**Kick-off: reception and guide robot with screen**

Our exhibition workshop builds moving exhibits for its own shows. We need a robot that greets visitors in entrance halls, talks with them and shows them the way. A hidden operator works it by radio and must see, hear and speak through it. It should read as a figure with a head, two arms and a screen in its chest. We will build two a year and repair them ourselves.

**Size and place**
- 1,300 mm tall. It passes openings of 1.05 m and is at most 1.25 m long with its arms folded.
- 100 kg ready to run.
- Indoors, on hard floors and mats, with 1:12 ramps and 10 mm sills.

**Driving**
- At least 0.15 m/s, turning on the spot.
- A sideways push of 200 N at 1 m height must not tip it.
- If it touches someone ahead on a level floor, it stops before its body reaches them. Touch must also stop it in reverse.
- Shoes must be kept out from under the driven wheels.
- An emergency stop within a standing person's reach. Loss of radio also stops it.

**Meeting visitors**
- The right hand is offered at 0.6 to 0.8 m height, with its fingertips at least 250 mm ahead of the robot's front, and can grip. The left offers six answer keys.
- 0.3 kg payload in each hand.
- An arm stays up when power fails, yet a visitor can push it up or down by hand.
- The head turns at least 50° each way.

**Given equipment**
- Our stock 10-inch tube monitor: 236 × 212 × 250 mm, 6.5 kg, 12 V, 40 W.
- 24 V supply, 130 W average, four hours' running, charged from our 24 V chargers.

**Upkeep**
- One person changes the batteries or a drive wheel without lifting the body off.

Processes and suppliers are open.

The designer's answer:

**1. Weight and balance set the base**

My mass estimate is frame, shells and equipment 60.8 + batteries 22 + wheels and bumper 8.5 + head 4.2 + arms 17.3 = 113 kg. That is over the target, so I size everything for 113 kg (1,107 N). The centre of mass should lie about 250 mm ahead of the rear axle and 430 mm up.

- Ramp: 1,107 × 0.083 + 22 N rolling = 114 N, or 5.7 N m at each 200 mm wheel.
- Sill: the castors carry about 425 N. A 100 mm castor on a 10 mm step needs 425 × 0.75 = 319 N, or 16 N m per wheel for a moment.
- Energy: 130 W × 4 h = 520 Wh. Two 12 V, 35 Ah lead batteries hold 840 Wh, and their weight sits low.

**2. Driven wheels at the rear, castors in front**

Driven wheels in the middle with castors at both ends would turn more neatly. With castors 400 mm before and behind, though, a rigid base at the foot of a 1:12 ramp hangs its tyres 400/12/2 = 17 mm in the air. With tyres at the rear and two castors in front, the centre of mass lies behind the crossing of the wheels' diagonals. One castor may lift, but never a tyre. The tyres carry about 61% of the weight.

Sideways, with a castor swung inward, the tipping line passes 218 mm from the centre of mass: 1,107 × 0.218 = 241 N m.

A 7 N m gearmotor directly on the wheel climbs the ramp but not the sill. A 2:1 toothed belt gives about 13 N m continuous and 20 N m peak at 20 rpm, which is 0.21 m/s. The axle runs in two pillow blocks, so the gearbox carries no wheel load. Each motor has a spring-applied brake.

**3. Stopping inside the bumper's lead**

From 0.21 m/s the robot would run 3 mm until the safety edge opens, 10.5 mm in 50 ms of delay and 8 mm at 2.8 m/s², about 21.5 mm in all. Down a ramp or on a smooth floor it could overrun, so the wheel driver is limited to 0.16 m/s: 3 + 8 + 6.4 = 17.4 mm down a 1:12 ramp with friction near 0.7, or 3 + 8 + 8.5 = 19.5 mm on a level floor with friction of 0.3. The rubber leads the skirt by 25.6 mm and the bar slides 25 mm. Two springs hold the bar out with about 40 N, so the edge, which opens at 20 N, acts first.

Guide rods near the corners would resist a corner hit best, but the castors sweep there. The rods therefore stand 164 mm apart, with their springs about 10 mm clear of that sweep. A 30 × 20 × 2 steel box beam brings corner hits in to them, and ball bushes keep them from binding.

The bumper is 920 mm wide, as the arms are; one as wide as the skirt would leave them 162 mm outside it on each side. A hit at its end, 460 mm out, would jam the rods in bushes 196 mm apart from a friction of 196/920 = 0.21. Ball bushes stay near 0.01.

Nylon ploughs before and behind each tyre stand 15 mm off the floor, with rubber lips down to 3 mm.

**4. Arms that hold, yet give way**

With the arm level, the shoulder carries forearm and hand 2.2 kg at 0.48 m (10.4 N m), payload 0.3 kg at 0.74 m (2.2) and about 3 kg of upper arm at 0.15 m (4.4): 17 N m. A spur gearmotor would need a brake to hold that, so I use a worm gearmotor, which locks itself. Its 7 N m through a 3:1 belt gives about 20 N m at 30°/s.

A worm cannot be pushed back by hand, so the large pulley of each shoulder and elbow sits on a friction limiter: 24 N m at the shoulder and 9 N m at the elbow. The elbow carries the same 2.2 kg at 0.165 m and the payload at 0.42 m, 4.8 N m, and has 8. Pushed up at the hand, the elbow slips at about (9 + 4.8)/0.42 = 33 N.

The shoulder shaft is hollow, 30 mm outside, in two flanged bearings 100 mm apart. The upper arm is a box of 5 and 4 mm aluminium plates, 87 mm apart and closed by two channel webs, with the belt inside.

**5. An arm that hangs clear of the floor**

With a forearm of 334 mm, the keypad's far end would be about 825 mm from a shoulder that stands at 812 mm, and only the controller would keep the hand out of the floor. The forearm is therefore 284 mm long. That leaves the hand about 265 mm ahead of the robot, close to the 250 mm asked, and a straight arm clears the floor by 37 mm.

That is less than a shoe's height, so the controller also lets the shoulder go under 25° only while the elbow is bent 50° or more, and the reverse. At the worst angle, shoulder 25° and elbow straight, the keypad clears the floor by 80 mm. No mechanical stop backs this rule. If it fails, the hand can still be driven onto a foot. Before release, switches at both joints must open the stop loop when both angles are too small.

The right wrist and thumb use standard servos with 1.2 N m overload clutches.

**6. A head that carries its weight and its drive apart**

A 300 mm turntable ring carries the head. A 10 W gearmotor and a 4:1 belt turn a hollow hub, whose pin drives the head plate in a slot, so hub and ring need not be exactly in line. This gives at least 3 N m at 45°/s over 60° each way. The dome's four pegs turn 4° into keyholes in the head plate, and two screws lock it.

**7. Large skins, two sets a year**

Printed nylon panels would need many bonded joints on a skirt 596 mm wide and 1,068 mm long. Vacuum-formed ABS gives each shell in one piece from one plug. It asks for draft, rounded edges and openings cut afterwards. Skirt and torso are 3 mm thick, dome and drums 2.5 mm.

The shells carry no structure. A welded chassis of 30 × 30 × 2 steel tube holds four aluminium angle posts, and plates and panels bolt to these. The chest leans back 13°, with the monitor on its own shelf.

**8. Leads, boards and the stop loop**

No joint of the arms or head turns endlessly, so leads pass through the shoulder shafts and head hub without slip rings. Arm leads part at couplers under the drums. Two looms climb the rear posts to a removable panel with one controller and five joint drivers. Stop button, safety edges, radio loss and a plugged-in charger each open one loop, which cuts the motors and servos. The button and the edges do this without the processor.

**How the pieces are made**
- Shells: vacuum-formed ABS, routed, drilled, painted.
- Arm covers, hands, guards, blocks: sintered PA12, which needs no tools.
- Brackets and panels: laser-cut sheet. Bent aluminium sheet is 5052; flat tapped plates are 6061.
- Shafts and housings: turned, then drilled or milled.
- Chassis: sawn tube, welded, then tapped and reamed.
- Bought: motors, belts, pulleys, limiters, bearings, wheels, servos, safety edges, radio and video modules.

**Order of assembly**
1. Weld, machine and paint the chassis; fit ball bushes, deck, castors, bumper rods and posts.
2. Fit axles, wheel drives, guards, power panel and battery tray.
3. Lower the skirt; fit wheels through the flanks, then the bumper.
4. Fit electronics, shoulder drives, monitor and neck.
5. Lower the torso; bolt on the bench-built arms and close the drums.
6. Fit head, back cover and batteries.

**Check against the brief**
- Two a year: met; forming plugs are the only large tooling. Not costed.
- Height 1,300 mm: met. Width: met, 920 mm, or 940 mm with side edges, but it will not pass a 900 mm door. Length: met, 1,102 mm.
- Mass 100 kg: missed, about 113 kg estimated. Will the workshop accept that? Lithium batteries would save about 13 kg, but leave little over 200 N against tipping and need chargers to suit.
- Speed: met, 0.16 m/s as limited for stopping, and opposed wheels turn it on the spot, about the middle of its rear axle, so its front sweeps a radius of about 0.94 m. Ramp: met, 5.7 of 13 N m. Mats: to be tested; the wheels can push 260 N, but the toe lips may catch a mat's edge and then need softer rubber.
- 10 mm sill: torque is enough, but the tyres need friction near 0.5. To be tested with that grip; missed on polished floors, where friction of 0.3 gives 205 of the 319 N. Grippier tyres, or wedges at the sills, have to be agreed with the workshop.
- 200 N push: met by calculation, 241 N.
- Front stop: 19.5 of 25.6 mm on a level floor with friction of 0.3, and 17.4 mm down a 1:12 ramp with good grip, to be tested. At 0.3 the ramp takes about 29 mm and it overruns, so a lower downhill speed must be set. An outstretched arm has no safety edge, so the controller keeps the wheel brakes on while a hand reaches past the skirt's front; the bumper's lead is needed for stopping.
- Reverse: missed. An edge across the whole tail stops the robot, with speed set to 0.06 m/s: 3 + 3 + 0.6 = 6.6 mm, to be tested; 0.1 m/s would use nearly all of the 10 mm rubber. But the arms and the bumper's ends stand outside the tail and have no edges on their backs, and a foot fits into the 146 mm between bumper and skirt. The flanks have no edge either, so a turn can pin someone. The backs and outer sides of the arms need edges, 20 mm more width in all, and so do the backs of the bumper's ends and the flanks, at bumper height below the swinging arms and with gaps at the wheel doors. It has to be worked out how the strips sit on drums and covers, how their leads pass the joints and which movements each one stops. Turns keep to 3.5°/s, which is 0.06 m/s at the bumper's corner.
- Shoes: to be tested.
- Emergency stop: met, on the back cover about 1 m up, within reach from the side or behind. Radio loss: met, it opens the stop loop.
- Hand: met, about 0.67 m high and 265 mm ahead. The thumb may open fully only with the shoulder at 40° or more, or it meets the skirt. Grip: met, 0.5 N m at 56 mm presses with 9 N, and 0.3 kg between two pads needs friction of only 0.17. Six keys: met.
- Payload: to be tested. 17 of 20 N m on estimated masses is a thin margin.
- Arms hold and yield: to be tested. They do not yield sideways.
- Head: met, 60° each way.
- Operator's sight, hearing and speech: camera, microphone and loudspeaker are fitted, but not yet shown to be enough. The camera sits 0.66 m up and looks 13° upward; its lens angle has to be worked out, and sound and radio range tried in a hall.
- Monitor: met, drawn at its full size, and it takes 3.3 of the converter's 8 A. 24 V supply: met, two 12 V batteries in series. Charging: the socket in the tail takes 10 A and a plug with a third contact; do the workshop's chargers suit? 130 W and four hours: to be tested; 62% of the nominal charge.
- Upkeep: met. Batteries lift through the tail hatch, and each wheel comes off through a door in its flank, once a low jack or air wedge lifts the rail, which stands 34 mm off the floor behind a 30 mm hem.

**Where it can still hurt a visitor**

The edges on the arms, the flanks and the bumper's ends, and the switches that keep a hand off a foot, are not yet in the model that follows, and they hold up its release. The weight, the sills and the chargers wait for the workshop's answer.

design.py (build123d, millimetres) builds the pieces and their assembly, and ends with product, the parts list, where each made piece names the folder of its shop programs. Its other words: bodies: what moves as one, the first standing still; joins: how the copies of a body hold; joints: a tree, each at 0 in the pose drawn; stops: copies that meet at the end of a range; couples: gears, screws, belts and cables; rolls: how it runs on the floor; springs: their two ends; cables: drawn only; order: each copy with the way it comes from, and how far; show: about six seconds of the product at work; along: threaded on before the wire is fixed; bends: pressed aside as the other moves; yearly: how many are made in a year; spec: the ratings, loads, sizes and flows of such a product; drives: what moves each axis; tools: tool points with their payload. Part 1 of 5:

FILE: design.py
"""Reception and guide robot with a chest screen. It faces -y; its right arm is at -x."""
import math
from collections import namedtuple
from functools import cache, partial

from build123d import *


# ---------------------------------------------------------------- skin
HEM_Z, WAIST_Z, DECK_Z, HEIGHT = 30, 600, 955, 1300
SHELL, EDGE_R = 3, 9
HEM_FRONT, HEM_SIDE, HEM_REAR = (210, -376, HEM_Z), (298, -317, HEM_Z), (298, 692, HEM_Z)
WAIST_FRONT, WAIST_SIDE = (207, -366, WAIST_Z), (287, -312, WAIST_Z)
WAIST_FLANK, WAIST_REAR = (287, 170, WAIST_Z), (272, 305, WAIST_Z)
TAIL_KNEE = (294, 680, 235)
WAIST_OPENING, WAIST_OPENING_Y, WAIST_OPENING_R = (496, 570), -5, 20
TORSO_RIM_Z, SEAM_Y = 599, 280
FLANK_TOP = (279.5, 170, 1000)  # the flanks lean in by one degree of draft
CHEEK_TOP, CHEEK_R = ((200, 0, 1004), (200, SEAM_Y, 1021)), 245
CHEST_HALF, CHEST_LEAN = 212.5, 13
COLLAR_R, COLLAR_MOUTH, COLLAR_EDGE_R, NECK_HOLE = 263, 186, 6, 312
SCREEN, SCREEN_V, WINDOW, WINDOW_V, OPENING_R = (218, 192), 215, (38, 32), 65, 4  # V: up the chest from the waist
BACK_Y, BACK_WALL, BACK_LOW, BACK_HIGH, BACK_TAPER = 414, 3, 655, 1003, 7
DOME_R, DOME_RIM_Z, DOME_WALL, DOME_DRAFT = 256, 965, 2.5, 1.5
EYE_D, EYE_Z, EYE_TURN, EYE_TILT, EYE_OUT = 110, 1045, 19.8, 3.5, 252
LENS_D, LENS_EDGE, LENS_CROWN = 104, 3.5, 5.5
RANGER_Z, RANGER_SIDE_Y, RANGER_PITCH, RANGER_D = 271, 105, 50, 10.5
TAIL_RANGER_Z, TAIL_EDGE_L, TAIL_LEAD_X, EDGE_LEAD_X, LEAD_HOLE = 170, 596, 235, -115, 5
STOP_AT = (215, 345)  # on top of the back cover, behind the left shoulder
STAY_Y, STAY_Z = 400, 236
AERIAL_AT, AERIAL_L, RADIAL_L = (245, 215), 215, 55
BUMPER_Y, BUMPER_HALF, BUMPER_END_Y, BUMPER_R = -385, 444, -190, 78  # inside of the bar, which is as wide as the arms
BUMPER_H, BUMPER_BAR_T, BUMPER_RUBBER_T = 30, 6, 10
NOTCH_Y, NOTCH_Z = -160, 67  # the hem is cut back over the bumper, which slides in under it
# The rubber leads the skirt by its whole travel. From the driver's limit, 0.16 m/s, the robot runs 3 mm until the edge opens,
# 8 mm until the brakes bite (50 ms) and 8.5 mm on a level floor with friction of 0.3.
BUMPER_TRAVEL = 25
DOOR_W, DOOR_R, DOOR_GAP = 236, 12, 0.5  # each flank opens at its drive wheel
DOOR_TOP = 106  # over the axle, so that the wheel passes

# ---------------------------------------------------------------- arms
# Arm pieces have x along the arm and y toward its front; an "_OUT" size is measured from the robot's middle.
SHOULDER_Y, SHOULDER_Z, UPPER_ARM, FOREARM = 74, 812, 315, 284
SHOULDER_RANGE, ELBOW_RANGE, PAN_RANGE, WRIST_RANGE, THUMB_RANGE = (-15, 90), (0, 90), (-60, 60), (-90, 90), (0, 40)
# A straight arm hangs only 37 off the floor, so shoulder and elbow are never both under these angles: the hands stay 80 off it.
SHOULDER_FREE, ELBOW_FREE = 25, 50
THUMB_FREE = 40  # under this shoulder angle the right hand is beside the skirt, and its thumb opens 30 degrees at most
Side = namedtuple("Side", "name sign shoulder elbow")
RIGHT, LEFT = SIDES = Side("right", 1, 67.5, 22.5), Side("left", -1, 3, 70)
DRUM_OUT, DRUM_R, DRUM_W, DRUM_CROWN, DRUM_TAPER, DRUM_EDGE_R, DRUM_WALL = 288, 177, 166, 6, 6, 20, 2.5
DRUM_TURN, DRUM_SLOT_W, DRUM_SLOT_L, DRUM_SCREW_UP = -7.5, 174, 135, 19
DRUM_SCREWS = range(0, 360, 60)
ARM_OUT, ARM_W, COVER_WALL, ARM_CORNER_R, ARM_COVER_FROM = 316, 105, 2, 40, 95
ARM_MID = ARM_OUT + ARM_W / 2
ARM_OUTLINE = [(-58, 73), (-58, -75), (60, -95), (235, -118), (342, -72), (380, -10), (345, 47), (60, 73)]
FOREARM_W, FOREARM_H, FOREARM_TAIL, FOREARM_NOSE, FOREARM_EDGE_R = 132, 154, 46, (58, 39), 7
FOREARM_MOUTH = (78, 56)  # where its top and its bottom wall begin, a finger's width off the upper arm
FOREARM_SIDE_SCREW, FOREARM_LOW_SCREW = (256, 5), 180
WRIST_DROP = 21
PALM_H, PALM_OUTLINE = 70, [(2, -29), (60, -29), (166, -14), (166, 10), (100, 10), (100, 29), (2, 29)]
THUMB_AT, THUMB_L, THUMB_TOP, THUMB_PIN, KNUCKLE_D, KNUCKLE_SPAN = (80, 14), 80, 24, 12, 32, (-40, 52)
FINGER_ROOT, FINGER_GAP, PAD = 105, 3, (19, 28, 1.5)
GRIP_PAD, GRIP_SUNK, FINGER_GRIP_X, THUMB_GRIP_X = (42, 26, 1.5), 1, 135, 56
CALL_D = 12
KEYPAD_W, KEYPAD_WALL, KEYPAD_LOW = 74, 2.5, -56
KEYPAD_OUTLINE = [(1, KEYPAD_LOW), (172, KEYPAD_LOW), (176, -22), (84, 18), (1, 18)]
KEY_CAP, KEYS = (20, 16), [(a, b) for a in (-27, 0, 27) for b in (-16, 16)]

# ---------------------------------------------------------------- base
TUBE, TUBE_WALL, TUBE_R, SLEEVE_PLAY = 30, 2, 4, 0.2
# The centre of mass lies behind the crossing of the four wheels' diagonals: on a mat, sill or ramp one castor may lift, never a tyre.
WHEEL_D, WHEEL_W, WHEEL_OUT, AXLE_Y, AXLE_D = 200, 50, 260, 450, 20
AXLE_Z = WHEEL_D / 2
PILLOW_H, PILLOW_PITCH, PILLOW_FOOT, PILLOW_RING, PILLOW_OUT = 33.3, 95, 14, (-12.7, 18.3), (60, 165)  # UCP204
PLATE = 3  # bent aluminium sheet and the deck
EDGE_BREAK = 0.3  # on cut edges that a hand meets under the hem
FLOOR_Z = AXLE_Z - PILLOW_H  # top of the deck
TUBE_Z = FLOOR_Z - PLATE - TUBE / 2
RAIL_X, RAIL_FRONT, RAIL_REAR, DECK_FRONT, DECK_BOLT_Y = 206, -150, 655, -110, (-85, 105)
CROSS_L = 2 * RAIL_X - TUBE
POST_Y, POST_LEG, POST_T, POST_TOP, STUB_L = (-130, 250), 40, 3, 943, 110
POST_OUT = RAIL_X + TUBE / 2 + POST_T
POST_FACE = (POST_Y[0] - POST_OUT + RAIL_X, POST_Y[1] + POST_OUT - RAIL_X)
FOOT_BOLT_Z, POWER_BOLT_Z, SHELF_BOLT_Z, PANEL_BOLT_Z, SIDE_BOLT_Z, TOP_BOLT_Z = (100, 150), (350, 460), (615, 640), (690, 880), (720, 905), 928
CASTOR_X, CASTOR_Y, CASTOR_H, CASTOR_D, CASTOR_TRAIL, CASTOR_STEM = 190, -242, 128, 100, 38, (10, 48)
BRACKET_T, BRACKET_W, BELT_SLACK, BELT_TAKE_UP, NUT_PLATE_T = 4, 84, 10, 3, 6
BRACKET_BOLTS, BRACKET_EDGE = [(-24, -46), (-58, -46), (-58, 46)], 14  # from the middle of the motor's face: beside the motor, clear of the belt
BATTERY, BATTERY_Y, THIN = (195, 130, 160), 584, 2
POLE_X, POLE_Y, POLE_D, POLE_H = 75, -40, 16, 8
TRAY_LIP, TRAY_TAB, TRAY_BOLTS = 25, 50, [(x, y) for x in (-RAIL_X, RAIL_X) for y in (-45, 45)]
STRAP_W, STRAP_T, STRAP_Z = 25, 1.2, 16
BLOCK_X, BLOCK_Y = 276, (*DECK_BOLT_Y, 295, 620)
STAY_W, STAY_BOLT_Z = 50, (STAY_Z - 13, STAY_Z + 13)
# The rods run between the castors' sweeps. A box beam brings a corner hit in to them, and ball bushes keep it from binding them.
ROD_X, ROD_D, ROD_COLLAR = (-82, 82), 12, (22, 10)
GUIDE_D, GUIDE_L, GUIDE_FLANGE, GUIDE_SEAT, GUIDE_OVAL, GUIDE_SCREWS = 21, 30, 6, 1.9, (42, 27), [(-16, 0), (16, 0)]  # ball bush LMH12
BEAM_L, BEAM_W, BEAM_SCREW_X, BEAM_SOCKET = 2 * (BUMPER_HALF - BUMPER_R), 20, (-347, -205, 205, 347), ROD_D + 0.1
NOSE_X, NOSE_FRONT = 50, BUMPER_Y + BEAM_W + BUMPER_TRAVEL + GUIDE_FLANGE
SPRING_Y = (NOSE_FRONT + TUBE + ROD_COLLAR[1], RAIL_FRONT)
# The two springs hold the bar out with 40 N, so the safety edge (20 N) opens before it moves; they press with 58 N at the end.
BUMPER_SPRING = dict(wire=1.4, outer=17, active_coils=24, free_length=199, fitted_length=SPRING_Y[1] - SPRING_Y[0])
MOTOR_Z, MOTOR_OUT, WHEEL_PULLEY_OUT, WHEEL_HUB = 118, 183, 190, (228, 281)
AXLE_OUT, AXLE_KEYS_OUT = 42, (206, 255)
GUARD_OUT, GUARD_Y, GUARD_BOLTS, GUARD_FOOT = (185, 232), (279, AXLE_Y + 42), ((RAIL_X, AXLE_Y + 52), (246, 290)), 4
TOE_NOSE, TOE_Z, TOE_GAP, TOE_WALL = ((RAIL_X + TUBE / 2, 155), (287, 112)), 15, 5, 9  # toe guard: out, and from the axle
TOE_SCREWS, TOE_LIP = [(x, a * y) for a in (-1, 1) for x, y in ((238, 125), (266, 111))], (72, 24, 3)
DOOR_SCREWS, JAMB_W = [(DOOR_W / 2 - 12, v) for v in (-52, 88)], 45  # v: up from the axle
HATCH, HATCH_R, HATCH_V, FINGER_HOLE = (460, 300), 12, 175, 22  # V: up the tail from its knee
HATCH_SCREWS = [(a * (HATCH[0] / 2 - 12), b * (HATCH[1] / 2 - 12)) for a in (-1, 1) for b in (-1, 1)]
SWITCH_PANEL, SWITCH_PANEL_V = (204, 70), 385
SWITCH_PANEL_SCREWS = [(x, y) for x in (-92, 92) for y in (-25, 25)]
CONTROLS, CONTROL_HOLE, CONTROL_ROOM = {"Reset button": -56, "Key switch": 0, "Charging socket": 56}, 22.3, 40

# ---------------------------------------------------------------- drives
Motor = namedtuple("Motor", "box depth pitch thread shaft reach cans worm")  # cans: (diameter, length) in a row
WHEEL_MOTOR = Motor(70, 50, 52, 5, 12, 44, ((64, 85), (56, 25), (40, 12)), False)
SHOULDER_MOTOR = Motor(70, 60, 58, 5, 12, 50, ((55, 100), (30, 6)), True)
ELBOW_MOTOR = Motor(50, 36, 38, 4, 10, 42, ((35, 70), (16, 4)), True)
PAN_MOTOR = Motor(50, 34, 38, 4, 10, 44, ((38, 62), (16, 4)), False)
Key = namedtuple("Key", "w h length depth")  # DIN 6885 A; depth in the shaft
AXLE_KEY, SHAFT_KEY, PIN_KEY, WRIST_KEY = Key(6, 6, 32, 3.5), Key(8, 7, 28, 4), Key(6, 6, 25, 3.5), Key(6, 6, 16, 3.5)
MOTOR_KEYS, MOTOR_KEY_Z = {12: Key(4, 4, 36, 2.5), 10: Key(3, 3, 22, 1.8)}, 23
Pulley = namedtuple("Pulley", "teeth belt bore hub_d hub_l key cam_r")  # HTD 5M
DRIVE_PULLEY = Pulley(20, 25, 12, 26, 8, MOTOR_KEYS[12], 0)
AXLE_PULLEY = Pulley(40, 25, 20, 44, 8, AXLE_KEY, 0)
SHOULDER_PULLEY = Pulley(60, 25, 30, 64, 8, SHAFT_KEY, 25)
SMALL_PULLEY = Pulley(16, 15, 10, 23, 8, MOTOR_KEYS[10], 0)
ELBOW_PULLEY = Pulley(48, 15, 18, 46, 13, PIN_KEY, 17)
PAN_PULLEY = Pulley(64, 15, 30, 64, 11, SHAFT_KEY, 25)
Belt = namedtuple("Belt", "small large length")
WHEEL_BELT, SHOULDER_BELT = Belt(DRIVE_PULLEY, AXLE_PULLEY, 400), Belt(DRIVE_PULLEY, SHOULDER_PULLEY, 500)
ELBOW_BELT, PAN_BELT = Belt(SMALL_PULLEY, ELBOW_PULLEY, 670), Belt(SMALL_PULLEY, PAN_PULLEY, 500)
BELT_PITCH, BELT_LINE, BELT_BACK, GRUB_UP = 5, 0.57, 1.2, 4
Sensing = namedtuple("Sensing", "pulley base sweep ear_r stop_r tail")  # cam, stops, limit switches and potentiometer of a joint
SHOULDER_SENSING = Sensing(SHOULDER_PULLEY, 38, SHOULDER_RANGE[1] - SHOULDER_RANGE[0], 32, 80, 28)
ELBOW_SENSING = Sensing(ELBOW_PULLEY, 30, ELBOW_RANGE[1] - ELBOW_RANGE[0], 24, 34, 20)
PAN_SENSING = Sensing(PAN_PULLEY, 38, PAN_RANGE[1] - PAN_RANGE[0], 32, 50, 14)
CAM_T, CAM_GAP, LOBE_R, LOBE_H, OVERRUN, STOP_HEAD, CAM_SCREWS = 4, 4, 12, 4, 5, 13, (45, 135, 225, 315)
SWITCH_T, SWITCH_HOLES, ROLLER_AT, ROLLER_R = 10.3, [(-11.1, 5.15), (11.1, -5.15)], (12.7, 17), 2.4  # V3 microswitch
THICK, ARM_T, MEDIUM = 6, 5, 4  # flat aluminium plates
DRIVE_OUT, SHAFT_OUT, SHAFT_D, SHAFT_BORE = 122, 61, 30, 18
UNIT_PITCH, UNIT_FOOT, UNIT_H = 117, 14, 40  # UCFL206
DOWEL_D, DOWEL_SLIP, UNIT_DOWELS, FLANGE_TURN = 6, 6.2, [(-41, -17), (41, -17)], 60
FLANGE_D, FLANGE_T, FLANGE_CIRCLE, FLANGE_SLIP, SPACER_L = 76, 8, 60, 6.05, 19
FLANGE_OUT = POST_OUT + MEDIUM + UNIT_H
DRIVE_PILLARS = [(x, y) for x in (-58, 77) for y in (-82, 82)]
SHOULDER_HOLE, FELT = 84, (104, 15)  # the felt is squeezed to 12 against the torso
ARM_GAP, WEB_SPAN, WEB_FLANGE, WEB_SCREWS = 87, (-40, 228), 21, [(x, -13) for x in (-30, 45, 130, 215)]
WEB_HOLES, WEB_HOLE_D = (88, 172), 44
WEB_LINES = ((62, -3), (-58, -10))  # front and rear web: y at the shoulder, and slant
MOTOR_PLATE, MOTOR_PLATE_SCREWS, MOTOR_NOTCH = (71, 82), [(35, -33), (35, 33)], 48
ARM_COVER_SCREWS = [(128, 20), (112, -50), (UPPER_ARM, -46)]
INNER_OUT = ARM_OUT + ARM_T
OUTER_OUT = INNER_OUT + ARM_GAP
HOUSING_SCREWS, HOUSING_CIRCLE = (60, 180, 300), 38
SENSOR_TURN, SENSOR_SPACERS, SENSOR_LIFT = 225, [(66, -20), (66, 20)], 25
LEVER_T, LEVER_FLATS, LEVER_BOLTS, LEVER_JACKS = 5, 11, [(100, -8), (135, -8)], [(-24, 0), (24, 0)]
PIN_FLATS = (11.04, 10.95)  # the inner lever is pressed on; the outer one slides on, and its end screw clamps it
CHANNEL_W, CHANNEL_SPAN, CHANNEL_LOW, CHANNEL_HIGH = 108, (85, FOREARM - 6), -55, 18
BLOCK_SCREWS = [(x, z) for x in (-70, -16) for z in (-28, 28)]
WRIST_BOSS, WRIST_SEAT, WRIST_WALL_X, TANG_SCREW_X, TANG_SCREW_LOW = (-46, -6), 23.3, -91, -26, 20
WRIST_COLLAR_X, WRIST_LEDGE = WRIST_BOSS[0] - 9.7, -6.1
SERVO_SCREWS, SERVO_EAR, SERVO_HORN, SERVO_PIN_R = [(-34.85, -5), (14.65, 5)], 2.5, 16.5, 7
SERVO_LEAD = (-33.3, 0, -23)  # the end of its strain relief
PALM_SERVO_Z, PALM_SCREWS, WRIST_KEY_X = -6, [(16, -20), (16, 20), (80, -14)], 17
KEYPAD_BOARD, KEYPAD_BOARD_SUNK, KEYPAD_SCREWS, KEYPAD_BASE_SCREWS = (74, 60), 11, [(-13.5, 0), (13.5, 0)], [(8, 0), (165.5, 0)]
TURNTABLE_D, TURNTABLE_H, TURNTABLE_CIRCLES = (300, 272, 244), 12, (286, 258)
TOP_Z, TOP_LIP = DECK_Z - SHELL, 36
HEAD_Z = TOP_Z + TURNTABLE_H
PAN_PILLARS, PAN_DROP = [(x, y) for x in (-60, 60) for y in (-40, 95)], 56
PAN_MOTOR_SCREWS = [(0, -36), (0, 36)]  # outside the belt's runs
PAN_Z = TOP_Z - PLATE - PAN_DROP  # top of the pan plate
HUB_TOP, HUB_PIN_R = HEAD_Z - 1, 30
PAN_BEARING, PAN_HOUSING_L, PAN_LIP, PAN_HOUSING_CIRCLE = (55, 19), 24, 48, 65  # double-row ball bearing 3006
CIRCLIP, CIRCLIP_GROOVE = (35, 1.5), (28.6, 1.6)  # DIN 471, 30 x 1.5
TORSO_SCREWS = [(x, y) for x in (-190, 190) for y in (-100, 100)]
HEAD_PLATE_R, DOME_PEG_R, DOME_PEGS, DOME_SCREWS, DOME_SCREW_Z = 246, 236, (45, 135, 225, 315), (70, 110), 1034
PEG_D, PEG_HEAD, PEG_LIFT, KEYHOLE, DOME_TWIST = 7.2, (13, 3), 0.5, (8, 14), 4  # the dome's bayonet; KEYHOLE: slot and mouth
SPEAKER_AT, SPEAKER_PITCH = (0, -197), 62
MIC_AT, MIC_HOLE = (14, -9), 2.5  # in the chest window
EYE_DEPTH, EYE_BOARD_D, EYE_SCREWS = 40, 58, [(-23, 0), (23, 0)]
MONITOR, MONITOR_SUNK, TUBE_FACE = (236, 212, 250), 32, (198, 154)
MONITOR_FEET = [(x, n) for x in (-80, 80) for n in (-60, -160)]
SHELF_V, LIP_N = SCREEN_V - MONITOR[1] / 2, -36
CAMERA_SCREWS = [(-12, WINDOW_V), (12, WINDOW_V)]
FAN_Z, FAN_PITCH, VENT_D = 930, 71.5, 10
BOARD_T, STANDOFF_L = 1.6, 10
DRIVER_BOARD, DRIVERS_AT = (64, 56), [(x, 855) for x in range(-152, 153, 76)]
CONTROL_BOARD, CONTROL_AT = (130, 90), (0, 735)
PANEL_SPAN, HIGH_WAY_Z, LOW_WAY_Z, LOW_WAYS, GROMMET_HOLE = (615, 895), 803, 713, (95, 135), 20.4
GROMMETS = [(x, HIGH_WAY_Z) for x, _ in DRIVERS_AT] + [(s * x, LOW_WAY_Z) for s in (-1, 1) for x in LOW_WAYS]
DRIVEN = ("left shoulder", "left elbow", "head pan", "right elbow", "right shoulder")  # in the order of their boards
DRIVER_PLUGS = {"supply": (-12, 20), "motor": (12, 20), "bus": (-25, -9), "limit 1": (-12, -21), "potentiometer": (0, -21), "limit 2": (12, -21)}
CONTROL_PLUGS = {name: (13 * k - 45.5, y) for y, row in (
    (37, (*DRIVEN[:2], "left eye", "head pan", "right eye", *DRIVEN[3:], "fan")),
    (26, ("amplifier", "keypad", "stop", "reset", "wrist", "thumb", "radio", "audio")),
    (-26, ("supply", "left ranger", "call", "video", "camera", "wheels", "contactor", "right ranger")),
    (-37, (None, "charger", "tail edge", "rear ranger", "transmitter", "front ranger", "front edge", "direction"))) for k, name in enumerate(row) if name}
KEYPAD_PLUG, HAND_LEAD = (-30, 0), (31, 329)  # HAND_LEAD: y and out where it leaves the upper arm
LOOM_TIE, LEAD_TIE = (14.4, 12), (6.6, 8)  # diameter of the bundle, and its height over the mount
LOOM_X, LOOM_Y, LOOM_Z, LOOM_TIES_Z = POST_OUT - POST_T - LOOM_TIE[1], 240, 195, (405, 570)
ARM_TIES, FOREARM_TIE = [(150, -20), (150, 20), (250, HAND_LEAD[0])], (140, 8)
COUPLER, FOREARM_COUPLER, PALM_COUPLER = (26, 10.5, 6), (197, 10), (58, -3)
ARM_COUPLERS = [(1, -27), (1, 0), (1, 27), (0, -18), (0, 18)]  # outside the webs at the shoulder: which web, and how far out of its middle
Module = namedtuple("Module", "size at")
PANEL_MODULES = {"Fuse block": Module((80, 40, 30), (-132, 755)), "Amplifier": Module((80, 55, 28), (-132, 665)),
                 "Radio receiver": Module((55, 32, 16), (132, 744)), "Audio receiver": Module((80, 55, 24), (132, 665)),
                 "Video player": Module((100, 45, 20), (0, 650)), "Transmitter": Module((70, 24, 16), (132, 776))}
POWER_SPAN = (335, 480)
POWER_MODULES = {"Wheel driver": Module((90, 70, 32), (70, 435)), "Converter": Module((110, 70, 36), (-65, 435)),
                 "Contactor": Module((50, 40, 50), (70, 365)), "Main fuse": Module((60, 40, 30), (-65, 365)),
                 "Bypass diode": Module((30, 30, 14), (145, 365))}

# ---------------------------------------------------------------- turned pieces
# Steps of (diameter, length) from z = 0, outside and inside. Every outer corner has a lead-in.
Turned = namedtuple("Turned", "outside inside")
LEAD_IN, SLIP = 0.5, 0.02


def pillar(d, length, thread):
    return Turned(((d, length),), ((thread, 4 * thread), (0, length - 8 * thread), (thread, 4 * thread)))


DRIVE_PILLAR = pillar(16, POST_OUT - DRIVE_OUT - THICK, 6)
COVER_PILLAR, TOMMY_HOLE = pillar(16, BACK_Y - BACK_WALL - POST_FACE[1] - PLATE, 6), (5, 100)
PAN_PILLAR = pillar(12, PAN_DROP, 4)
AXLE_COLLAR = PILLOW_OUT[1] + PILLOW_RING[1]  # the end bolt draws wheel and pulley against it; the axle ends 1 short of the hub's face
AXLE_L = WHEEL_HUB[1] - 1 - AXLE_OUT
AXLE = Turned(((AXLE_D - SLIP, AXLE_COLLAR - AXLE_OUT), (26, WHEEL_PULLEY_OUT - AXLE_COLLAR), (AXLE_D - SLIP, AXLE_OUT + AXLE_L - WHEEL_PULLEY_OUT)), ((0, AXLE_L - 26), (8, 26)))
ROD_L = RAIL_FRONT + TUBE + GUIDE_FLANGE + 4 - BUMPER_Y
BUMPER_ROD = Turned(((ROD_D, ROD_L),), ((6, 22), (0, ROD_L - 22)))
SHAFT_L = FLANGE_OUT - SHAFT_OUT
SHOULDER_SHAFT = Turned(((SHAFT_D - SLIP, SHAFT_L), (FLANGE_D, FLANGE_T), (SHAFT_D - 0.1, 2)), ((SHAFT_BORE, SHAFT_L + FLANGE_T + 2),))
ARM_SPACER = Turned(((FLANGE_D, SPACER_L), (SHAFT_D - 0.1, 4)), ((SHAFT_D, 3), (20, SPACER_L + 1)))
HUB_L = HUB_TOP - PAN_Z + THICK + PAN_HOUSING_L + 6
HEAD_HUB = Turned(((SHAFT_D - SLIP, HUB_L - FLANGE_T), (FLANGE_D, FLANGE_T)), ((SHAFT_BORE, HUB_L),))
PAN_HOUSING = Turned(((FLANGE_D, PAN_HOUSING_L),), ((PAN_BEARING[0] + SLIP, PAN_BEARING[1]), (PAN_LIP, PAN_HOUSING_L - PAN_BEARING[1])))
PIN_D, BEARING_D, BEARING_W = 15, 28, 7  # ball bearing 6902, shut in between housing and arm plate
BEARING_HOUSING = Turned(((48, 10),), ((BEARING_D + SLIP, BEARING_W), (24, 10 - BEARING_W)))
PIN_L, PIN_MIDDLE = CHANNEL_W + 2 * LEVER_T - 1, ARM_GAP - 2 * BEARING_W - 0.2
PIN_END = INNER_OUT + BEARING_W - ARM_MID + PIN_L / 2
ELBOW_PIN = Turned(((PIN_D - SLIP, PIN_END), (ELBOW_PULLEY.bore, PIN_MIDDLE), (PIN_D - SLIP, PIN_L - PIN_MIDDLE - PIN_END)), ((5, 16), (0, PIN_L - 32), (5, 16)))
WRIST_SHAFT_X = WRIST_WALL_X - SERVO_EAR + SERVO_HORN
WRIST_SHAFT, WRIST_PORT = Turned(((19.95, 72.6), (28, 6), (19.95, 30.4)), ((0, 8), (11, 101))), (10, 14)  # bore, port and bush pass a servo plug
WRIST_STOP = (5.1, WRIST_COLLAR_X + 4 - WRIST_SHAFT_X)

UP = (Align.CENTER, Align.CENTER, Align.MIN)
DOWN = (Align.CENTER, Align.CENTER, Align.MAX)
CLEAR = {3: 3.4, 3.5: 4, 4: 4.5, 5: 5.5, 6: 6.6, 8: 9, 10: 11, 14: 15}
PILOT = {2.9: 2.3, 3.5: 2.8, 4.8: 3.8}
CLINCH_HOLE, STUD_D = {3: 4.2, 4: 5.4, 5: 6.4, 6: 8.7}, 6
SINK = {4: 9, 6: 13.5}
FLIP = Rot(180, 0, 0)


# ================================================================ places and common features
def polar(radius, angles):
    return [(radius * math.cos(math.radians(a)), radius * math.sin(math.radians(a))) for a in angles]


def square(pitch, at=(0, 0)):
    return [(at[0] + a * pitch / 2, at[1] + b * pitch / 2) for a in (-1, 1) for b in (-1, 1)]


def corners(size, at=(0, 0)):
    """The four fixing holes of a circuit board."""
    return [(at[0] + a * (size[0] / 2 - 5), at[1] + b * (size[1] / 2 - 5)) for a in (-1, 1) for b in (-1, 1)]


def ears(module):
    return [(module.at[0] + a * (module.size[0] / 2 + 6), module.at[1]) for a in (-1, 1)]


def tan(degrees):
    return math.tan(math.radians(degrees))


def holes(points, d):
    with Locations(*points):
        Circle(d / 2, mode=Mode.SUBTRACT)


def window(at, w, h, r=10):
    with Locations(at):
        RectangleRounded(w, h, r, mode=Mode.SUBTRACT)


def block(x, y, z, mode=Mode.ADD):
    with Locations((x[0], y[0], z[0])):
        Box(x[1] - x[0], y[1] - y[0], z[1] - z[0], align=Align.MIN, mode=mode)


def boss(places, d, start, end, mode=Mode.ADD):
    """A cylinder from start to end along the z of each place."""
    with Locations(*[(p if isinstance(p, Location) else Pos(*p)) * Pos(0, 0, start) for p in places]):
        Cylinder(d / 2, end - start, align=UP, mode=mode)


bore = partial(boss, mode=Mode.SUBTRACT)
AXIS = [Pos()]


def facing(point, normal, x_dir=None):
    return Plane(point, x_dir=x_dir, z_dir=normal).location


def facet(a, b, c, inset=0):
    """The plane of a shell's face through three corners, looking outward."""
    a, b, c = map(Vector, (a, b, c))
    normal = (b - a).cross(c - a).normalized()
    if normal.dot(a - Vector(0, 0, 700)) < 0:
        normal = -normal
    return Plane(a - normal * inset, z_dir=normal)


def across(a, b):
    return [a, b, (0, *a[1:])]


def both_sides(*facets):
    return [[(s * x, y, z) for x, y, z in f] for f in facets for s in (1, -1)]


def bent_section(line, t):
    """Section of sheet bent along a centre line, with an inside radius of one thickness."""
    points = [Vector(*p) for p in line]
    ways = [(b - a).normalized() for a, b in zip(points, points[1:])]
    left, right, radii = [], [], []
    for point, before, after in zip(points, [ways[0], *ways], [*ways, ways[-1]]):
        mitre = Vector(0, 0, 1).cross(before + after) * (t / 2 / (1 + before.dot(after)))
        left.append(point + mitre)
        right.append(point - mitre)
        if turn := round(before.cross(after).Z, 6):
            radii += [(left[-1], t if turn > 0 else 2 * t), (right[-1], 2 * t if turn > 0 else t)]
    with BuildSketch() as section:
        Polygon(*right, *left[::-1], align=None)
        for corner, radius in radii:
            fillet(section.vertices().sort_by_distance(corner)[0], radius)
    return section.sketch


def stepped(steps, sign):
    """(radius, z) along turned steps; sign is 1 outside and -1 inside."""
    points, z = [], 0
    for k, (d, length) in enumerate(steps):
        for other, at, way in ((k - 1, z, 1), (k + 1, z + length, -1)):
            proud = not 0 <= other < len(steps) or sign * (d - steps[other][0]) > 0
            eased = [(d / 2 - sign * LEAD_IN, at), (d / 2, at + way * LEAD_IN)][::way]
            points += eased if proud and (sign > 0 or d > 10) else [(d / 2, at)]
        z += length
    return points


def turned(shape):
    with BuildPart() as blank:
        length = sum(step for _, step in shape.outside)
        with BuildSketch(Plane.XZ):
            Polygon((0, 0), *stepped(shape.outside, 1), (0, length), align=None)
            Polygon((-1, 0), *stepped(shape.inside, -1), (-1, length), align=None, mode=Mode.SUBTRACT)
        revolve(axis=Axis.Z)
    return blank.part


def keyway(key, d, z):
    """The room of a key on the +x side of a shaft."""
    with BuildPart() as room:
        with BuildSketch(Plane.YZ.offset(d / 2 - key.depth)):
            with Locations((0, z)):
                SlotOverall(key.length, key.w, rotation=90)
        extrude(amount=key.h)
    return room.part


def pitch_r(pulley):
    return pulley.teeth * BELT_PITCH / (2 * math.pi)


def pulley_l(pulley):
    return pulley.hub_l + pulley.belt + 5


def grub_seat(pulley):
    """How far from the axis a pulley's set screw bears on its key."""
    return pulley.bore / 2 + pulley.key.h - pulley.key.depth


def centres(belt):
    small, large = pitch_r(belt.small), pitch_r(belt.large)
    free = belt.length - math.pi * (small + large)
    return round((free + math.sqrt(free ** 2 - 8 * (large - small) ** 2)) / 4, 1)


def switch_places(sensing):
    """Two limit switches whose rollers meet the cam's lobe two degrees before each end of the range."""
    lobe, roller = sensing.base + LOBE_H - LOBE_R, sensing.base + ROLLER_R + 0.3
    touch = math.degrees(math.acos((lobe ** 2 + roller ** 2 - (LOBE_R + ROLLER_R) ** 2) / (2 * lobe * roller)))
    first = Rot(0, 0, sensing.sweep / 2 + touch - 2) * Pos(roller, 0) * Rot(0, 0, 90) * Pos(-ROLLER_AT[0], -ROLLER_AT[1])
    return [first, Pos(0, 0, SWITCH_T) * FLIP * first]


def spots(places, points):
    return [tuple((place * Pos(*p)).position)[:2] for place in places for p in points]


def sensing_holes(sensing, turn=0):
    frame = Rot(0, 0, turn)
    holes(AXIS, sensing.pulley.bore + 4)
    holes(spots([frame * p for p in switch_places(sensing)], SWITCH_HOLES), 3)


def stop_bolts(sensing, middle):
    """Two M8 bolts whose heads stop a tail that swings about the angle middle."""
    swing = sensing.sweep / 2 + OVERRUN + math.degrees(math.asin((sensing.tail + STOP_HEAD) / 2 / sensing.stop_r))
    return polar(sensing.stop_r, (middle - swing, middle + swing))


def tension_slots(points, d, along=0, mode=Mode.SUBTRACT):
    """They let a motor come toward the large pulley while the belt goes on, and take the belt up."""
    with Locations(*[Pos(*p) * Rot(0, 0, along) * Pos((BELT_TAKE_UP - BELT_SLACK) / 2, 0) for p in points]):
        SlotCenterToCenter(BELT_SLACK + BELT_TAKE_UP, d, mode=mode)


def skirt_x(z):
    return HEM_SIDE[0] + (WAIST_SIDE[0] - HEM_SIDE[0]) * (z - HEM_Z) / (WAIST_Z - HEM_Z)


def on_skirt_side(sign, y, z):
    return facing((sign * skirt_x(z), y, z), (sign, 0, skirt_x(0) - skirt_x(1)), (0, sign, 0))


def on_skirt_front(x, z):
    lean = (WAIST_FRONT[1] - HEM_FRONT[1]) / (WAIST_Z - HEM_Z)
    return facing((x, HEM_FRONT[1] + lean * (z - HEM_Z), z), (0, -1, lean), (1, 0, 0))


def on_skirt_rear(x, z):
    lean = (HEM_REAR[1] - TAIL_KNEE[1]) / (TAIL_KNEE[2] - HEM_Z)
    return facing((x, HEM_REAR[1] - lean * (z - HEM_Z), z), (0, 1, lean), (-1, 0, 0))


def on_cone(radius, taper, angle, z):
    return Rot(0, 0, angle) * facing((radius - z * tan(taper), 0, z), (1, 0, tan(taper)), (0, 1, 0))


CHEST = Plane((0, WAIST_FRONT[1], WAIST_Z), x_dir=(1, 0, 0), z_dir=(0, -1, tan(CHEST_LEAN)))
TAIL = facing((0, *TAIL_KNEE[1:]), facet(*across(TAIL_KNEE, WAIST_REAR)).z_dir, (-1, 0, 0))
CONSOLE, HATCH_FACE = TAIL * Pos(0, SWITCH_PANEL_V), TAIL * Pos(0, HATCH_V)
PANEL = facing((0, POST_FACE[1], 0), (0, 1, 0), (-1, 0, 0))
BACK = facing((0, BACK_Y, 0), (0, 1, 0), (-1, 0, 0))
SHOULDER = facing((0, SHOULDER_Y, SHOULDER_Z), (-1, 0, 0), (0, 0, -1))
AXLE_LINE = facing((0, AXLE_Y, AXLE_Z), (-1, 0, 0), (0, 0, 1))
RANGERS = [on_skirt_front(0, RANGER_Z), *(on_skirt_side(s, RANGER_SIDE_Y, RANGER_Z) for s in (-1, 1)), on_skirt_rear(0, TAIL_RANGER_Z)]
RANGER_EYES = [place * Pos(a * RANGER_PITCH / 2, 0) for place in RANGERS for a in (-1, 1)]
DOORS = [on_skirt_side(s, AXLE_Y, AXLE_Z) for s in (-1, 1)]
TOE_WAY = (Vector(*TOE_NOSE[1]) - Vector(*TOE_NOSE[0])).normalized()
TOE_LIPS = [facing((TOE_NOSE[1][0], a * TOE_NOSE[1][1], TOE_Z), (-TOE_WAY.Y, a * TOE_WAY.X, 0), (TOE_WAY.X, a * TOE_WAY.Y, 0))
            * Pos(-TOE_LIP[0] / 2 - 0.5, 0, -(TOE_WALL + TOE_LIP[2]) / 2) for a in (-1, 1)]
STAY_SCREWS = [on_skirt_side(s, STAY_Y, STAY_Z) for s in (1, -1)]
CHEEK_RISE = (CHEEK_TOP[1][2] - CHEEK_TOP[0][2]) / SEAM_Y
AERIALS = [facing((s * AERIAL_AT[0], AERIAL_AT[1], CHEEK_TOP[0][2] + CHEEK_RISE * AERIAL_AT[1]), (0, -CHEEK_RISE, 1)) for s in (-1, 1)]
BACK_FALL = (CHEEK_TOP[1][2] - BACK_HIGH) / (BACK_Y - SEAM_Y)
STOP = facing((*STOP_AT, BACK_HIGH + BACK_FALL * (BACK_Y - STOP_AT[1])), (0, BACK_FALL, 1), (1, 0, 0))
CALL = facing((FOREARM - FOREARM_NOSE[0] / 2, (FOREARM_H - FOREARM_NOSE[1]) / 2, 0), (*FOREARM_NOSE[::-1], 0), (0, 0, 1))
DOME_CENTRE = HEIGHT - DOME_R - DOME_RIM_Z
DOME_RIM_R = DOME_R / math.cos(math.radians(DOME_DRAFT)) + DOME_CENTRE * tan(DOME_DRAFT)
EYES = [Rot(0, 0, s * EYE_TURN) * facing((0, -EYE_OUT, EYE_Z - DOME_RIM_Z), (0, -1, tan(EYE_TILT)), (1, 0, 0)) for s in (-1, 1)]
MOTOR_Y = AXLE_Y - round(math.sqrt(centres(WHEEL_BELT) ** 2 - (MOTOR_Z - AXLE_Z) ** 2), 1)
DECK_BOLTS = [(s * RAIL_X, y) for s in (-1, 1) for y in DECK_BOLT_Y]
RAIL_HOLES = [*DECK_BOLT_Y, GUARD_BOLTS[0][1], *(BATTERY_Y + y for _, y in TRAY_BOLTS[:2])]
GUARD_NUTS = [(s * GUARD_BOLTS[1][0], GUARD_BOLTS[1][1]) for s in (-1, 1)]
PILLOW_BOLTS = [(s * x, AXLE_Y + a * PILLOW_PITCH / 2) for s in (-1, 1) for x in PILLOW_OUT for a in (-1, 1)]
FLANGE_BOLTS = polar(FLANGE_CIRCLE / 2, DRUM_SCREWS)
FLANGE_DOWELS = polar(FLANGE_CIRCLE / 2, (90, 270))
SPACER_SCREWS = polar(FLANGE_CIRCLE / 2, (30, 210))
WEBS = [Pos(0, y) * Rot(0, 0, slant) * turn for (y, slant), turn in zip(WEB_LINES, (Pos(), FLIP))]
FINGER_GRIPS = [facing((FINGER_GRIP_X, PALM_OUTLINE[3][1] - GRIP_SUNK, s * PALM_H / 4), (0, 1, 0), (1, 0, 0)) for s in (-1, 1)]
THUMB_GRIP = facing((THUMB_GRIP_X, GRIP_SUNK - 3, 1), (0, -1, 0), (1, 0, 0))
VENTS = [(x, FAN_Z + y) for x, y in polar(15, range(0, 360, 60)) + polar(30, range(0, 360, 30))]
COVER_SCREWS, POWER_BOLTS = ([(s * RAIL_X, z) for s in (-1, 1) for z in heights] for heights in (PANEL_BOLT_Z, POWER_BOLT_Z))
STANDOFFS = [*corners(CONTROL_BOARD, CONTROL_AT), *(p for at in DRIVERS_AT for p in corners(DRIVER_BOARD, at))]
DISC_OUT = FLANGE_OUT + FLANGE_T + SPACER_L
ELBOW_MOTOR_X = UPPER_ARM - centres(ELBOW_BELT)
ELBOW_STOPS = spots([Pos(UPPER_ARM, 0)], stop_bolts(ELBOW_SENSING, 180 + sum(ELBOW_RANGE) / 2))
ELBOW_HUB_OUT = INNER_OUT + SENSOR_LIFT + THICK + CAM_GAP + CAM_T
PIN_FLAT_L = (PIN_L - CHANNEL_W) / 2
PIN_KEY_Z = ELBOW_HUB_OUT - ARM_MID + PIN_L / 2 + PIN_KEY.length / 2 - 1
SHOULDER_KEY_Z = DRIVE_OUT - CAM_GAP - CAM_T - SHAFT_OUT - SHAFT_KEY.length / 2 + 1
HUB_KEY_Z = PAN_Z + CAM_GAP + CAM_T - HUB_TOP + HUB_L + SHAFT_KEY.length / 2 - 1
HUB_GROOVE_Z = PAN_Z - THICK - PAN_BEARING[1] - HUB_TOP + HUB_L
KEY_WAY = (Vector(*KEYPAD_OUTLINE[2]) - Vector(*KEYPAD_OUTLINE[3])).normalized()
KEY_FACE = facing(Vector(*KEYPAD_OUTLINE[3]) + KEY_WAY * 54, (-KEY_WAY.Y, KEY_WAY.X, 0), KEY_WAY)

# Drilled and hole-sawn openings of the shells and tubes: (places, diameter)
SKIRT_HOLES = [(RANGER_EYES, RANGER_D), (STAY_SCREWS, CLEAR[5]), ([on_skirt_rear(TAIL_LEAD_X, TUBE_Z)], LEAD_HOLE),
               ([CONSOLE * Pos(x, 0) for x in CONTROLS.values()], CONTROL_ROOM), ([CONSOLE * Pos(*p) for p in SWITCH_PANEL_SCREWS], CLEAR[4])]
TORSO_HOLES = [([facing((s * 284, SHOULDER_Y, SHOULDER_Z), (s, 0, 0)) for s in (-1, 1)], SHOULDER_HOLE),
               ([Pos(*p, DECK_Z) for p in TORSO_SCREWS], CLEAR[5]), (AERIALS, CLEAR[6])]
BACK_HOLES = [([BACK * Pos(*p) for p in points], d) for points, d in ((VENTS, VENT_D), (square(FAN_PITCH, (0, FAN_Z)), CLEAR[4]), (COVER_SCREWS, CLEAR[6]))] + [([STOP], CONTROL_HOLE)]
DOME_HOLES = [([eye * Pos(0, 0, 1.5) for eye in EYES], EYE_D), ([on_cone(DOME_RIM_R, DOME_DRAFT, a, DOME_SCREW_Z - DOME_RIM_Z) for a in DOME_SCREWS], CLEAR[3.5])]
DRUM_HOLES = [([on_cone(DRUM_R, DRUM_TAPER, a, DRUM_SCREW_UP) for a in DRUM_SCREWS], CLEAR[3.5])]
Tube = namedtuple("Tube", "length holes d sleeve thread rim", defaults=[(), 0, 0, 0, 0])  # along x from its middle; holes along z; rim: their chamfer underneath
RAIL = Tube(RAIL_REAR - RAIL_FRONT, [y - (RAIL_FRONT + RAIL_REAR) / 2 for y in RAIL_HOLES], 7, 12, 6)
GUIDE_TUBE, BUMPER_TUBE = (Tube(length, ROD_X, ROD_D + 1) for length in (CROSS_L, 2 * ROD_X[1] + 50))
GUIDE_TAPS = spots([Pos(x, 0) for x in ROD_X], GUIDE_SCREWS)
NOSE_TUBE, RISER = Tube(RAIL_FRONT - NOSE_FRONT - TUBE), Tube(CASTOR_H - TUBE_Z - TUBE / 2)
AXLE_TUBE = Tube(CROSS_L, [s * x for s in (-1, 1) for x in PILLOW_OUT], CLEAR[10], 16, 10, EDGE_BREAK)
CROSS_TUBE, CASTOR_TUBE = Tube(CROSS_L), Tube(2 * CASTOR_X + 50, (-CASTOR_X, CASTOR_X), AXLE_TUBE.d, AXLE_TUBE.sleeve)
STUB_Z = TUBE_Z + (TUBE + STUB_L) / 2
STUB = Tube(STUB_L, [z - STUB_Z for z in FOOT_BOLT_Z], CLEAR[8], 14)
POST_HOLES = [([facing((POST_OUT - RAIL_X, 0, z - FLOOR_Z), (0, -1, 0)) for z in heights] + [facing((0, POST_OUT - RAIL_X, z - FLOOR_Z), (-1, 0, 0)) for z in heights], d)
              for heights, d in ((FOOT_BOLT_Z, CLEAR[8]), ((*STAY_BOLT_Z, *POWER_BOLT_Z, *SHELF_BOLT_Z, *SIDE_BOLT_Z, TOP_BOLT_Z), CLEAR[6]), (PANEL_BOLT_Z, STUD_D))]


def pierce(openings):
    for places, d in openings:
        bore(places, d, -8, 8)


# ================================================================ shells
@cache
def skirt_body(inset, past=0):
    with BuildPart() as body:
        block((-350, 350), (-500, 800), (-50, WAIST_Z - EDGE_R))
        for corner in [across(HEM_FRONT, WAIST_FRONT), across(HEM_REAR, TAIL_KNEE), across(TAIL_KNEE, WAIST_REAR),
                       *both_sides([HEM_FRONT, WAIST_FRONT, WAIST_SIDE], [HEM_SIDE, HEM_REAR, WAIST_SIDE], [TAIL_KNEE, WAIST_FLANK, WAIST_REAR])]:
            split(bisect_by=facet(*corner, EDGE_R), keep=Keep.BOTTOM)
        offset(amount=EDGE_R - inset)
        split(bisect_by=Plane.XY.offset(HEM_Z - past))
    return body.part


def make_skirt():
    with BuildPart() as skirt:
        add(skirt_body(0))
        add(skirt_body(SHELL, 10), mode=Mode.SUBTRACT)
        with BuildSketch(Plane.XY.offset(WAIST_Z + 1)):
            with Locations((0, WAIST_OPENING_Y)):
                RectangleRounded(*WAIST_OPENING, WAIST_OPENING_R)
        extrude(amount=-10, mode=Mode.SUBTRACT)
        with BuildSketch(Plane(HATCH_FACE)):
            RectangleRounded(*HATCH, HATCH_R)
        extrude(amount=8, both=True, mode=Mode.SUBTRACT)
        with BuildSketch(Plane.YZ):
            with Locations((AXLE_Y, AXLE_Z)):
                RectangleRounded(DOOR_W, 2 * DOOR_TOP, DOOR_R)
        extrude(amount=HEM_SIDE[0] + 1, both=True, mode=Mode.SUBTRACT)
        block((-350, 350), (-500, NOTCH_Y), (0, NOTCH_Z), Mode.SUBTRACT)
        pierce(SKIRT_HOLES)
    return skirt.part


def make_hatch():
    """Lies flush in the tail; batteries and belt guards lift out through it, and it reaches fuses, brake levers and the wheel drives' screws."""
    with BuildPart() as hatch:
        with BuildSketch():
            RectangleRounded(HATCH[0] - 1.5, HATCH[1] - 1.5, HATCH_R)
            holes([(0, HATCH[1] / 2 - 35)], FINGER_HOLE)
            holes(HATCH_SCREWS, CLEAR[4])
        extrude(amount=SHELL)
    return hatch.part


def make_hatch_frame():
    with BuildPart() as frame:
        with BuildSketch():
            RectangleRounded(HATCH[0] + 40, HATCH[1] + 30, HATCH_R)
            window((0, 0), HATCH[0] - 12, HATCH[1] - 12, 45)
            holes(HATCH_SCREWS, CLINCH_HOLE[4])
        extrude(amount=THIN)
    return frame.part


def make_wheel_door():
    """Lies flush in the flank; wheel and belt come off the axle through its opening."""
    with BuildPart() as door:
        with BuildSketch():
            RectangleRounded(DOOR_W - 2 * DOOR_GAP, 2 * (DOOR_TOP - DOOR_GAP), DOOR_R)
            split(bisect_by=Plane.XZ.offset(AXLE_Z - HEM_Z), keep=Keep.BOTTOM)
            holes([(s * x, v) for s in (-1, 1) for x, v in DOOR_SCREWS], CLEAR[4])
        extrude(amount=SHELL)
    return door.part


def make_door_jamb():
    (x, low), (_, high) = DOOR_SCREWS
    with BuildPart() as jamb:
        with BuildSketch():
            with Locations((x + 5, (low + high) / 2)):
                RectangleRounded(JAMB_W, high - low + 30, 4)
            holes(AXIS, 2 * DOOR_TOP)
            holes(DOOR_SCREWS, CLINCH_HOLE[4])
        extrude(amount=THIN / 2, both=True)
    return jamb.part


def torso_body(inset, past=0):
    x, y, _ = WAIST_FRONT
    with BuildPart() as cheeks:
        block((0, 400), (-600, SEAM_Y + 50), (520, 1120))
        split(bisect_by=facet(WAIST_FRONT, WAIST_SIDE, (x, y + 100 * tan(CHEST_LEAN), WAIST_Z + 100), inset + 0.8), keep=Keep.BOTTOM)
        split(bisect_by=facet(*across(*CHEEK_TOP), inset), keep=Keep.BOTTOM)
        fillet(cheeks.edges().sort_by_distance((200, -275, 988))[0], CHEEK_R - inset)
        for corner in (WAIST_SIDE, WAIST_REAR):
            split(bisect_by=facet(corner, WAIST_FLANK, FLANK_TOP, inset), keep=Keep.BOTTOM)
        fillet(cheeks.edges().sort_by_distance((*WAIST_FLANK[:2], SHOULDER_Z))[0], 200)
        fillet(cheeks.edges().sort_by_distance((FLANK_TOP[0], SHOULDER_Y, 1010))[0], EDGE_R - inset)
        mirror(about=Plane.YZ)
        with BuildSketch(Plane.XY.offset(1030)) as collar:  # the well that the head sits in
            Circle(COLLAR_R + inset)
            with Locations((0, -400)):
                Rectangle(2 * (COLLAR_MOUTH + inset), 600)
            fillet(collar.vertices().filter_by_position(Axis.Y, -250, -100), 25 - inset)
        extrude(amount=-530, taper=1.1, mode=Mode.SUBTRACT)
        fillet(cheeks.edges().sort_by_distance((0, COLLAR_R, 1020))[0], COLLAR_EDGE_R - inset)
        split(bisect_by=CHEST.offset(-1.3 - 0.9 * inset), keep=Keep.BOTTOM)
    with BuildPart() as chest:
        block((inset - CHEST_HALF, CHEST_HALF - inset), (-450, 250), (530, DECK_Z - inset))
        split(bisect_by=CHEST.offset(-inset), keep=Keep.BOTTOM)
        fillet([e for e in chest.edges() if e.center().Z > 531 and e.center().Y < 200], EDGE_R - inset)
    with BuildPart() as body:
        add(cheeks.part)
        with BuildSketch(Plane.XY.offset(540)):  # the floor of the well
            Circle(COLLAR_R + 3 + inset)
            split(bisect_by=Plane.XZ.offset(185), keep=Keep.BOTTOM)
        extrude(amount=DECK_Z - inset - 540)
        add(chest.part)
        split(bisect_by=Plane.XY.offset(TORSO_RIM_Z - past))
        split(bisect_by=Plane.XZ.offset(-SEAM_Y - past))
    return body.part

def make_torso():
    with BuildPart() as torso:
        add(torso_body(0))
        add(torso_body(SHELL, 10), mode=Mode.SUBTRACT)
        with BuildSketch(CHEST):
            for size, v in ((SCREEN, SCREEN_V), (WINDOW, WINDOW_V)):
                with Locations((0, v)):
                    RectangleRounded(*size, OPENING_R)
        extrude(amount=8, both=True, mode=Mode.SUBTRACT)
        bore(AXIS, NECK_HOLE, DECK_Z - 8, DECK_Z + 8)
        pierce(TORSO_HOLES)
    return torso.part


def back_body(inset, past=0):
    flank = facet(WAIST_REAR, WAIST_FLANK, FLANK_TOP)
    low, high = (tuple(flank.intersect(Axis((0, SEAM_Y, z), (1, 0, 0)))) for z in (WAIST_Z + 1, CHEEK_TOP[1][2]))
    with BuildPart() as body:
        block((-350, 350), (SEAM_Y - 60, BACK_Y - 2 * EDGE_R), (500, 1100))
        for corner in [across(low, (200, BACK_Y, BACK_LOW)), across(high, (200, BACK_Y, BACK_HIGH)), *both_sides([low, high, (low[0] - BACK_TAPER, BACK_Y, low[2])])]:
            split(bisect_by=facet(*corner, 2 * EDGE_R), keep=Keep.BOTTOM)
        offset(amount=2 * EDGE_R - inset)
        split(bisect_by=Plane.XZ.offset(past - SEAM_Y - 1), keep=Keep.BOTTOM)
    return body.part


def make_back_cover():
    with BuildPart() as cover:
        add(back_body(0))
        add(back_body(BACK_WALL, 10), mode=Mode.SUBTRACT)
        pierce(BACK_HOLES)
    return cover.part


@cache
def dome_body(inset, past=0):
    with BuildPart() as body:
        with BuildSketch(Plane.YZ):
            with BuildLine():
                crown = CenterArc((0, DOME_CENTRE), DOME_R - inset, DOME_DRAFT, 90 - DOME_DRAFT)
                Polyline(crown @ 1, (0, -past), ((crown @ 0).X + ((crown @ 0).Y + past) * tan(DOME_DRAFT), -past), crown @ 0)
            make_face()
        revolve(axis=Axis.Z)
    return body.part


def make_dome():
    with BuildPart() as dome:
        add(dome_body(0))
        add(dome_body(DOME_WALL, 10), mode=Mode.SUBTRACT)
        pierce(DOME_HOLES)
    return dome.part


@cache
def drum_body(inset, past=0):
    rim, shoulder = (DRUM_R - inset + past * tan(DRUM_TAPER), -past), (DRUM_R - inset - (DRUM_W - inset) * tan(DRUM_TAPER), DRUM_W - inset)
    pole = (0, DRUM_W + DRUM_CROWN - inset)
    with BuildPart() as body:
        with BuildSketch(Plane.XZ) as half:
            with BuildLine():
                Polyline(pole, (0, -past), rim, shoulder)
                TangentArc(pole, shoulder, tangent=(1, 0))
            make_face()
            fillet(half.vertices().sort_by_distance(shoulder)[0], DRUM_EDGE_R - inset)
        revolve(axis=Axis.Z)
    return body.part


def make_drum():
    with BuildPart() as drum:
        add(drum_body(0))
        add(drum_body(DRUM_WALL, 10), mode=Mode.SUBTRACT)
        with BuildSketch(Plane.YZ):
            RectangleRounded(DRUM_SLOT_W, 2 * DRUM_SLOT_L, 6)
        extrude(amount=DRUM_R + 1, mode=Mode.SUBTRACT)
        pierce(DRUM_HOLES)
    return drum.part


def make_drum_filler():
    """Closes the drum's slot between the torso and the upper arm."""
    with BuildPart() as filler:
        block((0, DRUM_R + 1), (0.5 - DRUM_SLOT_W / 2, DRUM_SLOT_W / 2 - 0.5), (0, ARM_OUT - DRUM_OUT - 0.5))
        add(drum_body(0), mode=Mode.INTERSECT)
        add(drum_body(DRUM_WALL, 10), mode=Mode.SUBTRACT)
        pierce(DRUM_HOLES)
    return filler.part


def make_screen_surround():
    depth = MONITOR_SUNK - 2.5
    with BuildPart() as surround:
        with BuildSketch():
            RectangleRounded(SCREEN[0] - 0.6, SCREEN[1] - 0.6, OPENING_R)
        extrude(amount=-SHELL)
        with BuildSketch(Plane.XY.offset(-SHELL)):
            RectangleRounded(SCREEN[0] + 24, SCREEN[1] + 24, 8)
        extrude(amount=-2)
        for wall, mode, front in ((0.5, Mode.ADD, -SHELL - 2), (2, Mode.SUBTRACT, 0)):
            for z, narrow in ((front, 0), (-depth, 1)):
                with BuildSketch(Plane.XY.offset(z)):
                    RectangleRounded(SCREEN[0] - 2 * wall - 14 * narrow, SCREEN[1] - 2 * wall - 30 * narrow, OPENING_R + 8 * narrow)
            loft(mode=mode)
    return surround.part


def make_chest_window():
    with BuildPart() as pane:
        with BuildSketch():
            RectangleRounded(WINDOW[0] + 20, WINDOW[1] + 20, 4)
            holes([MIC_AT], MIC_HOLE)
        extrude(amount=THIN)
    return pane.part


def make_eye_cup():
    rim, seat = EYE_D / 2 - 0.2, LENS_D / 2 + 0.3
    with BuildPart() as cup:
        with BuildSketch(Plane.XZ):
            Polygon((rim, 0), (seat, 0), (seat, -LENS_EDGE), (seat - 3, -LENS_EDGE), (seat - 3, -9), (17, -31), (17, -EYE_DEPTH),
                    (EYE_BOARD_D / 2, -EYE_DEPTH), (EYE_BOARD_D / 2, -26), (rim, -9), align=None)
        revolve(axis=Axis.Z)
        bore(EYE_SCREWS, PILOT[2.9], -EYE_DEPTH, 9 - EYE_DEPTH)
    return cup.part


def make_eye_lens():
    with BuildPart() as lens:
        with BuildSketch(Plane.XZ):
            with BuildLine():
                Polyline((0, LENS_EDGE + LENS_CROWN), (0, 0), (LENS_D / 2, 0), (LENS_D / 2, LENS_EDGE))
                TangentArc((0, LENS_EDGE + LENS_CROWN), (LENS_D / 2, LENS_EDGE), tangent=(1, 0))
            make_face()
        revolve(axis=Axis.Z)
    return lens.part


def make_dome_block():
    """Its peg's head catches under the head plate; the dome's two screws keep it from turning back."""
    seat = HEAD_Z + PLATE - DOME_RIM_Z
    catch = seat - PLATE - PEG_LIFT
    with BuildPart() as foot:
        block((DOME_PEG_R - 10, DOME_RIM_R), (-18, 18), (seat, seat + 20))
        add(dome_body(DOME_WALL + 0.05, 10), mode=Mode.INTERSECT)
        boss([(DOME_PEG_R, 0)], PEG_D, catch, seat)
        boss([(DOME_PEG_R, 0)], PEG_HEAD[0], catch - PEG_HEAD[1], catch)
        chamfer([e for e in foot.edges().filter_by(GeomType.CIRCLE) if e.radius == PEG_HEAD[0] / 2], 0.8)
    return foot.part


def make_skirt_block():
    with BuildPart() as foot:
        with BuildSketch(Plane.XZ):
            Polygon((-12, 0), (skirt_x(FLOOR_Z) - SHELL - BLOCK_X, 0), (skirt_x(FLOOR_Z + 30) - SHELL - BLOCK_X, 30), (0, 30), (-12, 18), align=None)
        extrude(amount=20, both=True)
        bore(AXIS, PILOT[4.8], 0, 20)
    return foot.part


def arm_outline(inset):
    with BuildSketch() as outline:
        Polygon(*ARM_OUTLINE, align=None)
        fillet(outline.vertices(), ARM_CORNER_R)
        if inset:
            offset(amount=-inset)
    return outline.sketch


def make_upper_arm_cover(side):
    seat = OUTER_OUT + MEDIUM - ARM_OUT
    with BuildPart() as room:
        extrude(arm_outline(COVER_WALL), amount=ARM_W - COVER_WALL)
        fillet(room.edges().group_by(Axis.Z)[-1], 3)
    with BuildPart() as cover:
        extrude(arm_outline(0), amount=ARM_W)
        fillet(cover.edges().group_by(Axis.Z)[-1], 3 + COVER_WALL)
        add(room.part, mode=Mode.SUBTRACT)
        split(bisect_by=Plane.YZ.offset(ARM_COVER_FROM))
        boss(ARM_COVER_SCREWS, 14, seat, ARM_W - 1)
        bore(ARM_COVER_SCREWS, CLEAR[4], seat, ARM_W)
        bore(ARM_COVER_SCREWS, 9, seat + 4, ARM_W)
        bore([(UPPER_ARM, 0)], PIN_D + 2, seat, ARM_W)
        block((UPPER_ARM, 400), (HAND_LEAD[0] - 6, HAND_LEAD[0] + 6), (0, HAND_LEAD[1] - ARM_OUT + 6), Mode.SUBTRACT)
        if side is LEFT:
            mirror(about=Plane.XY, mode=Mode.REPLACE)
    return cover.part
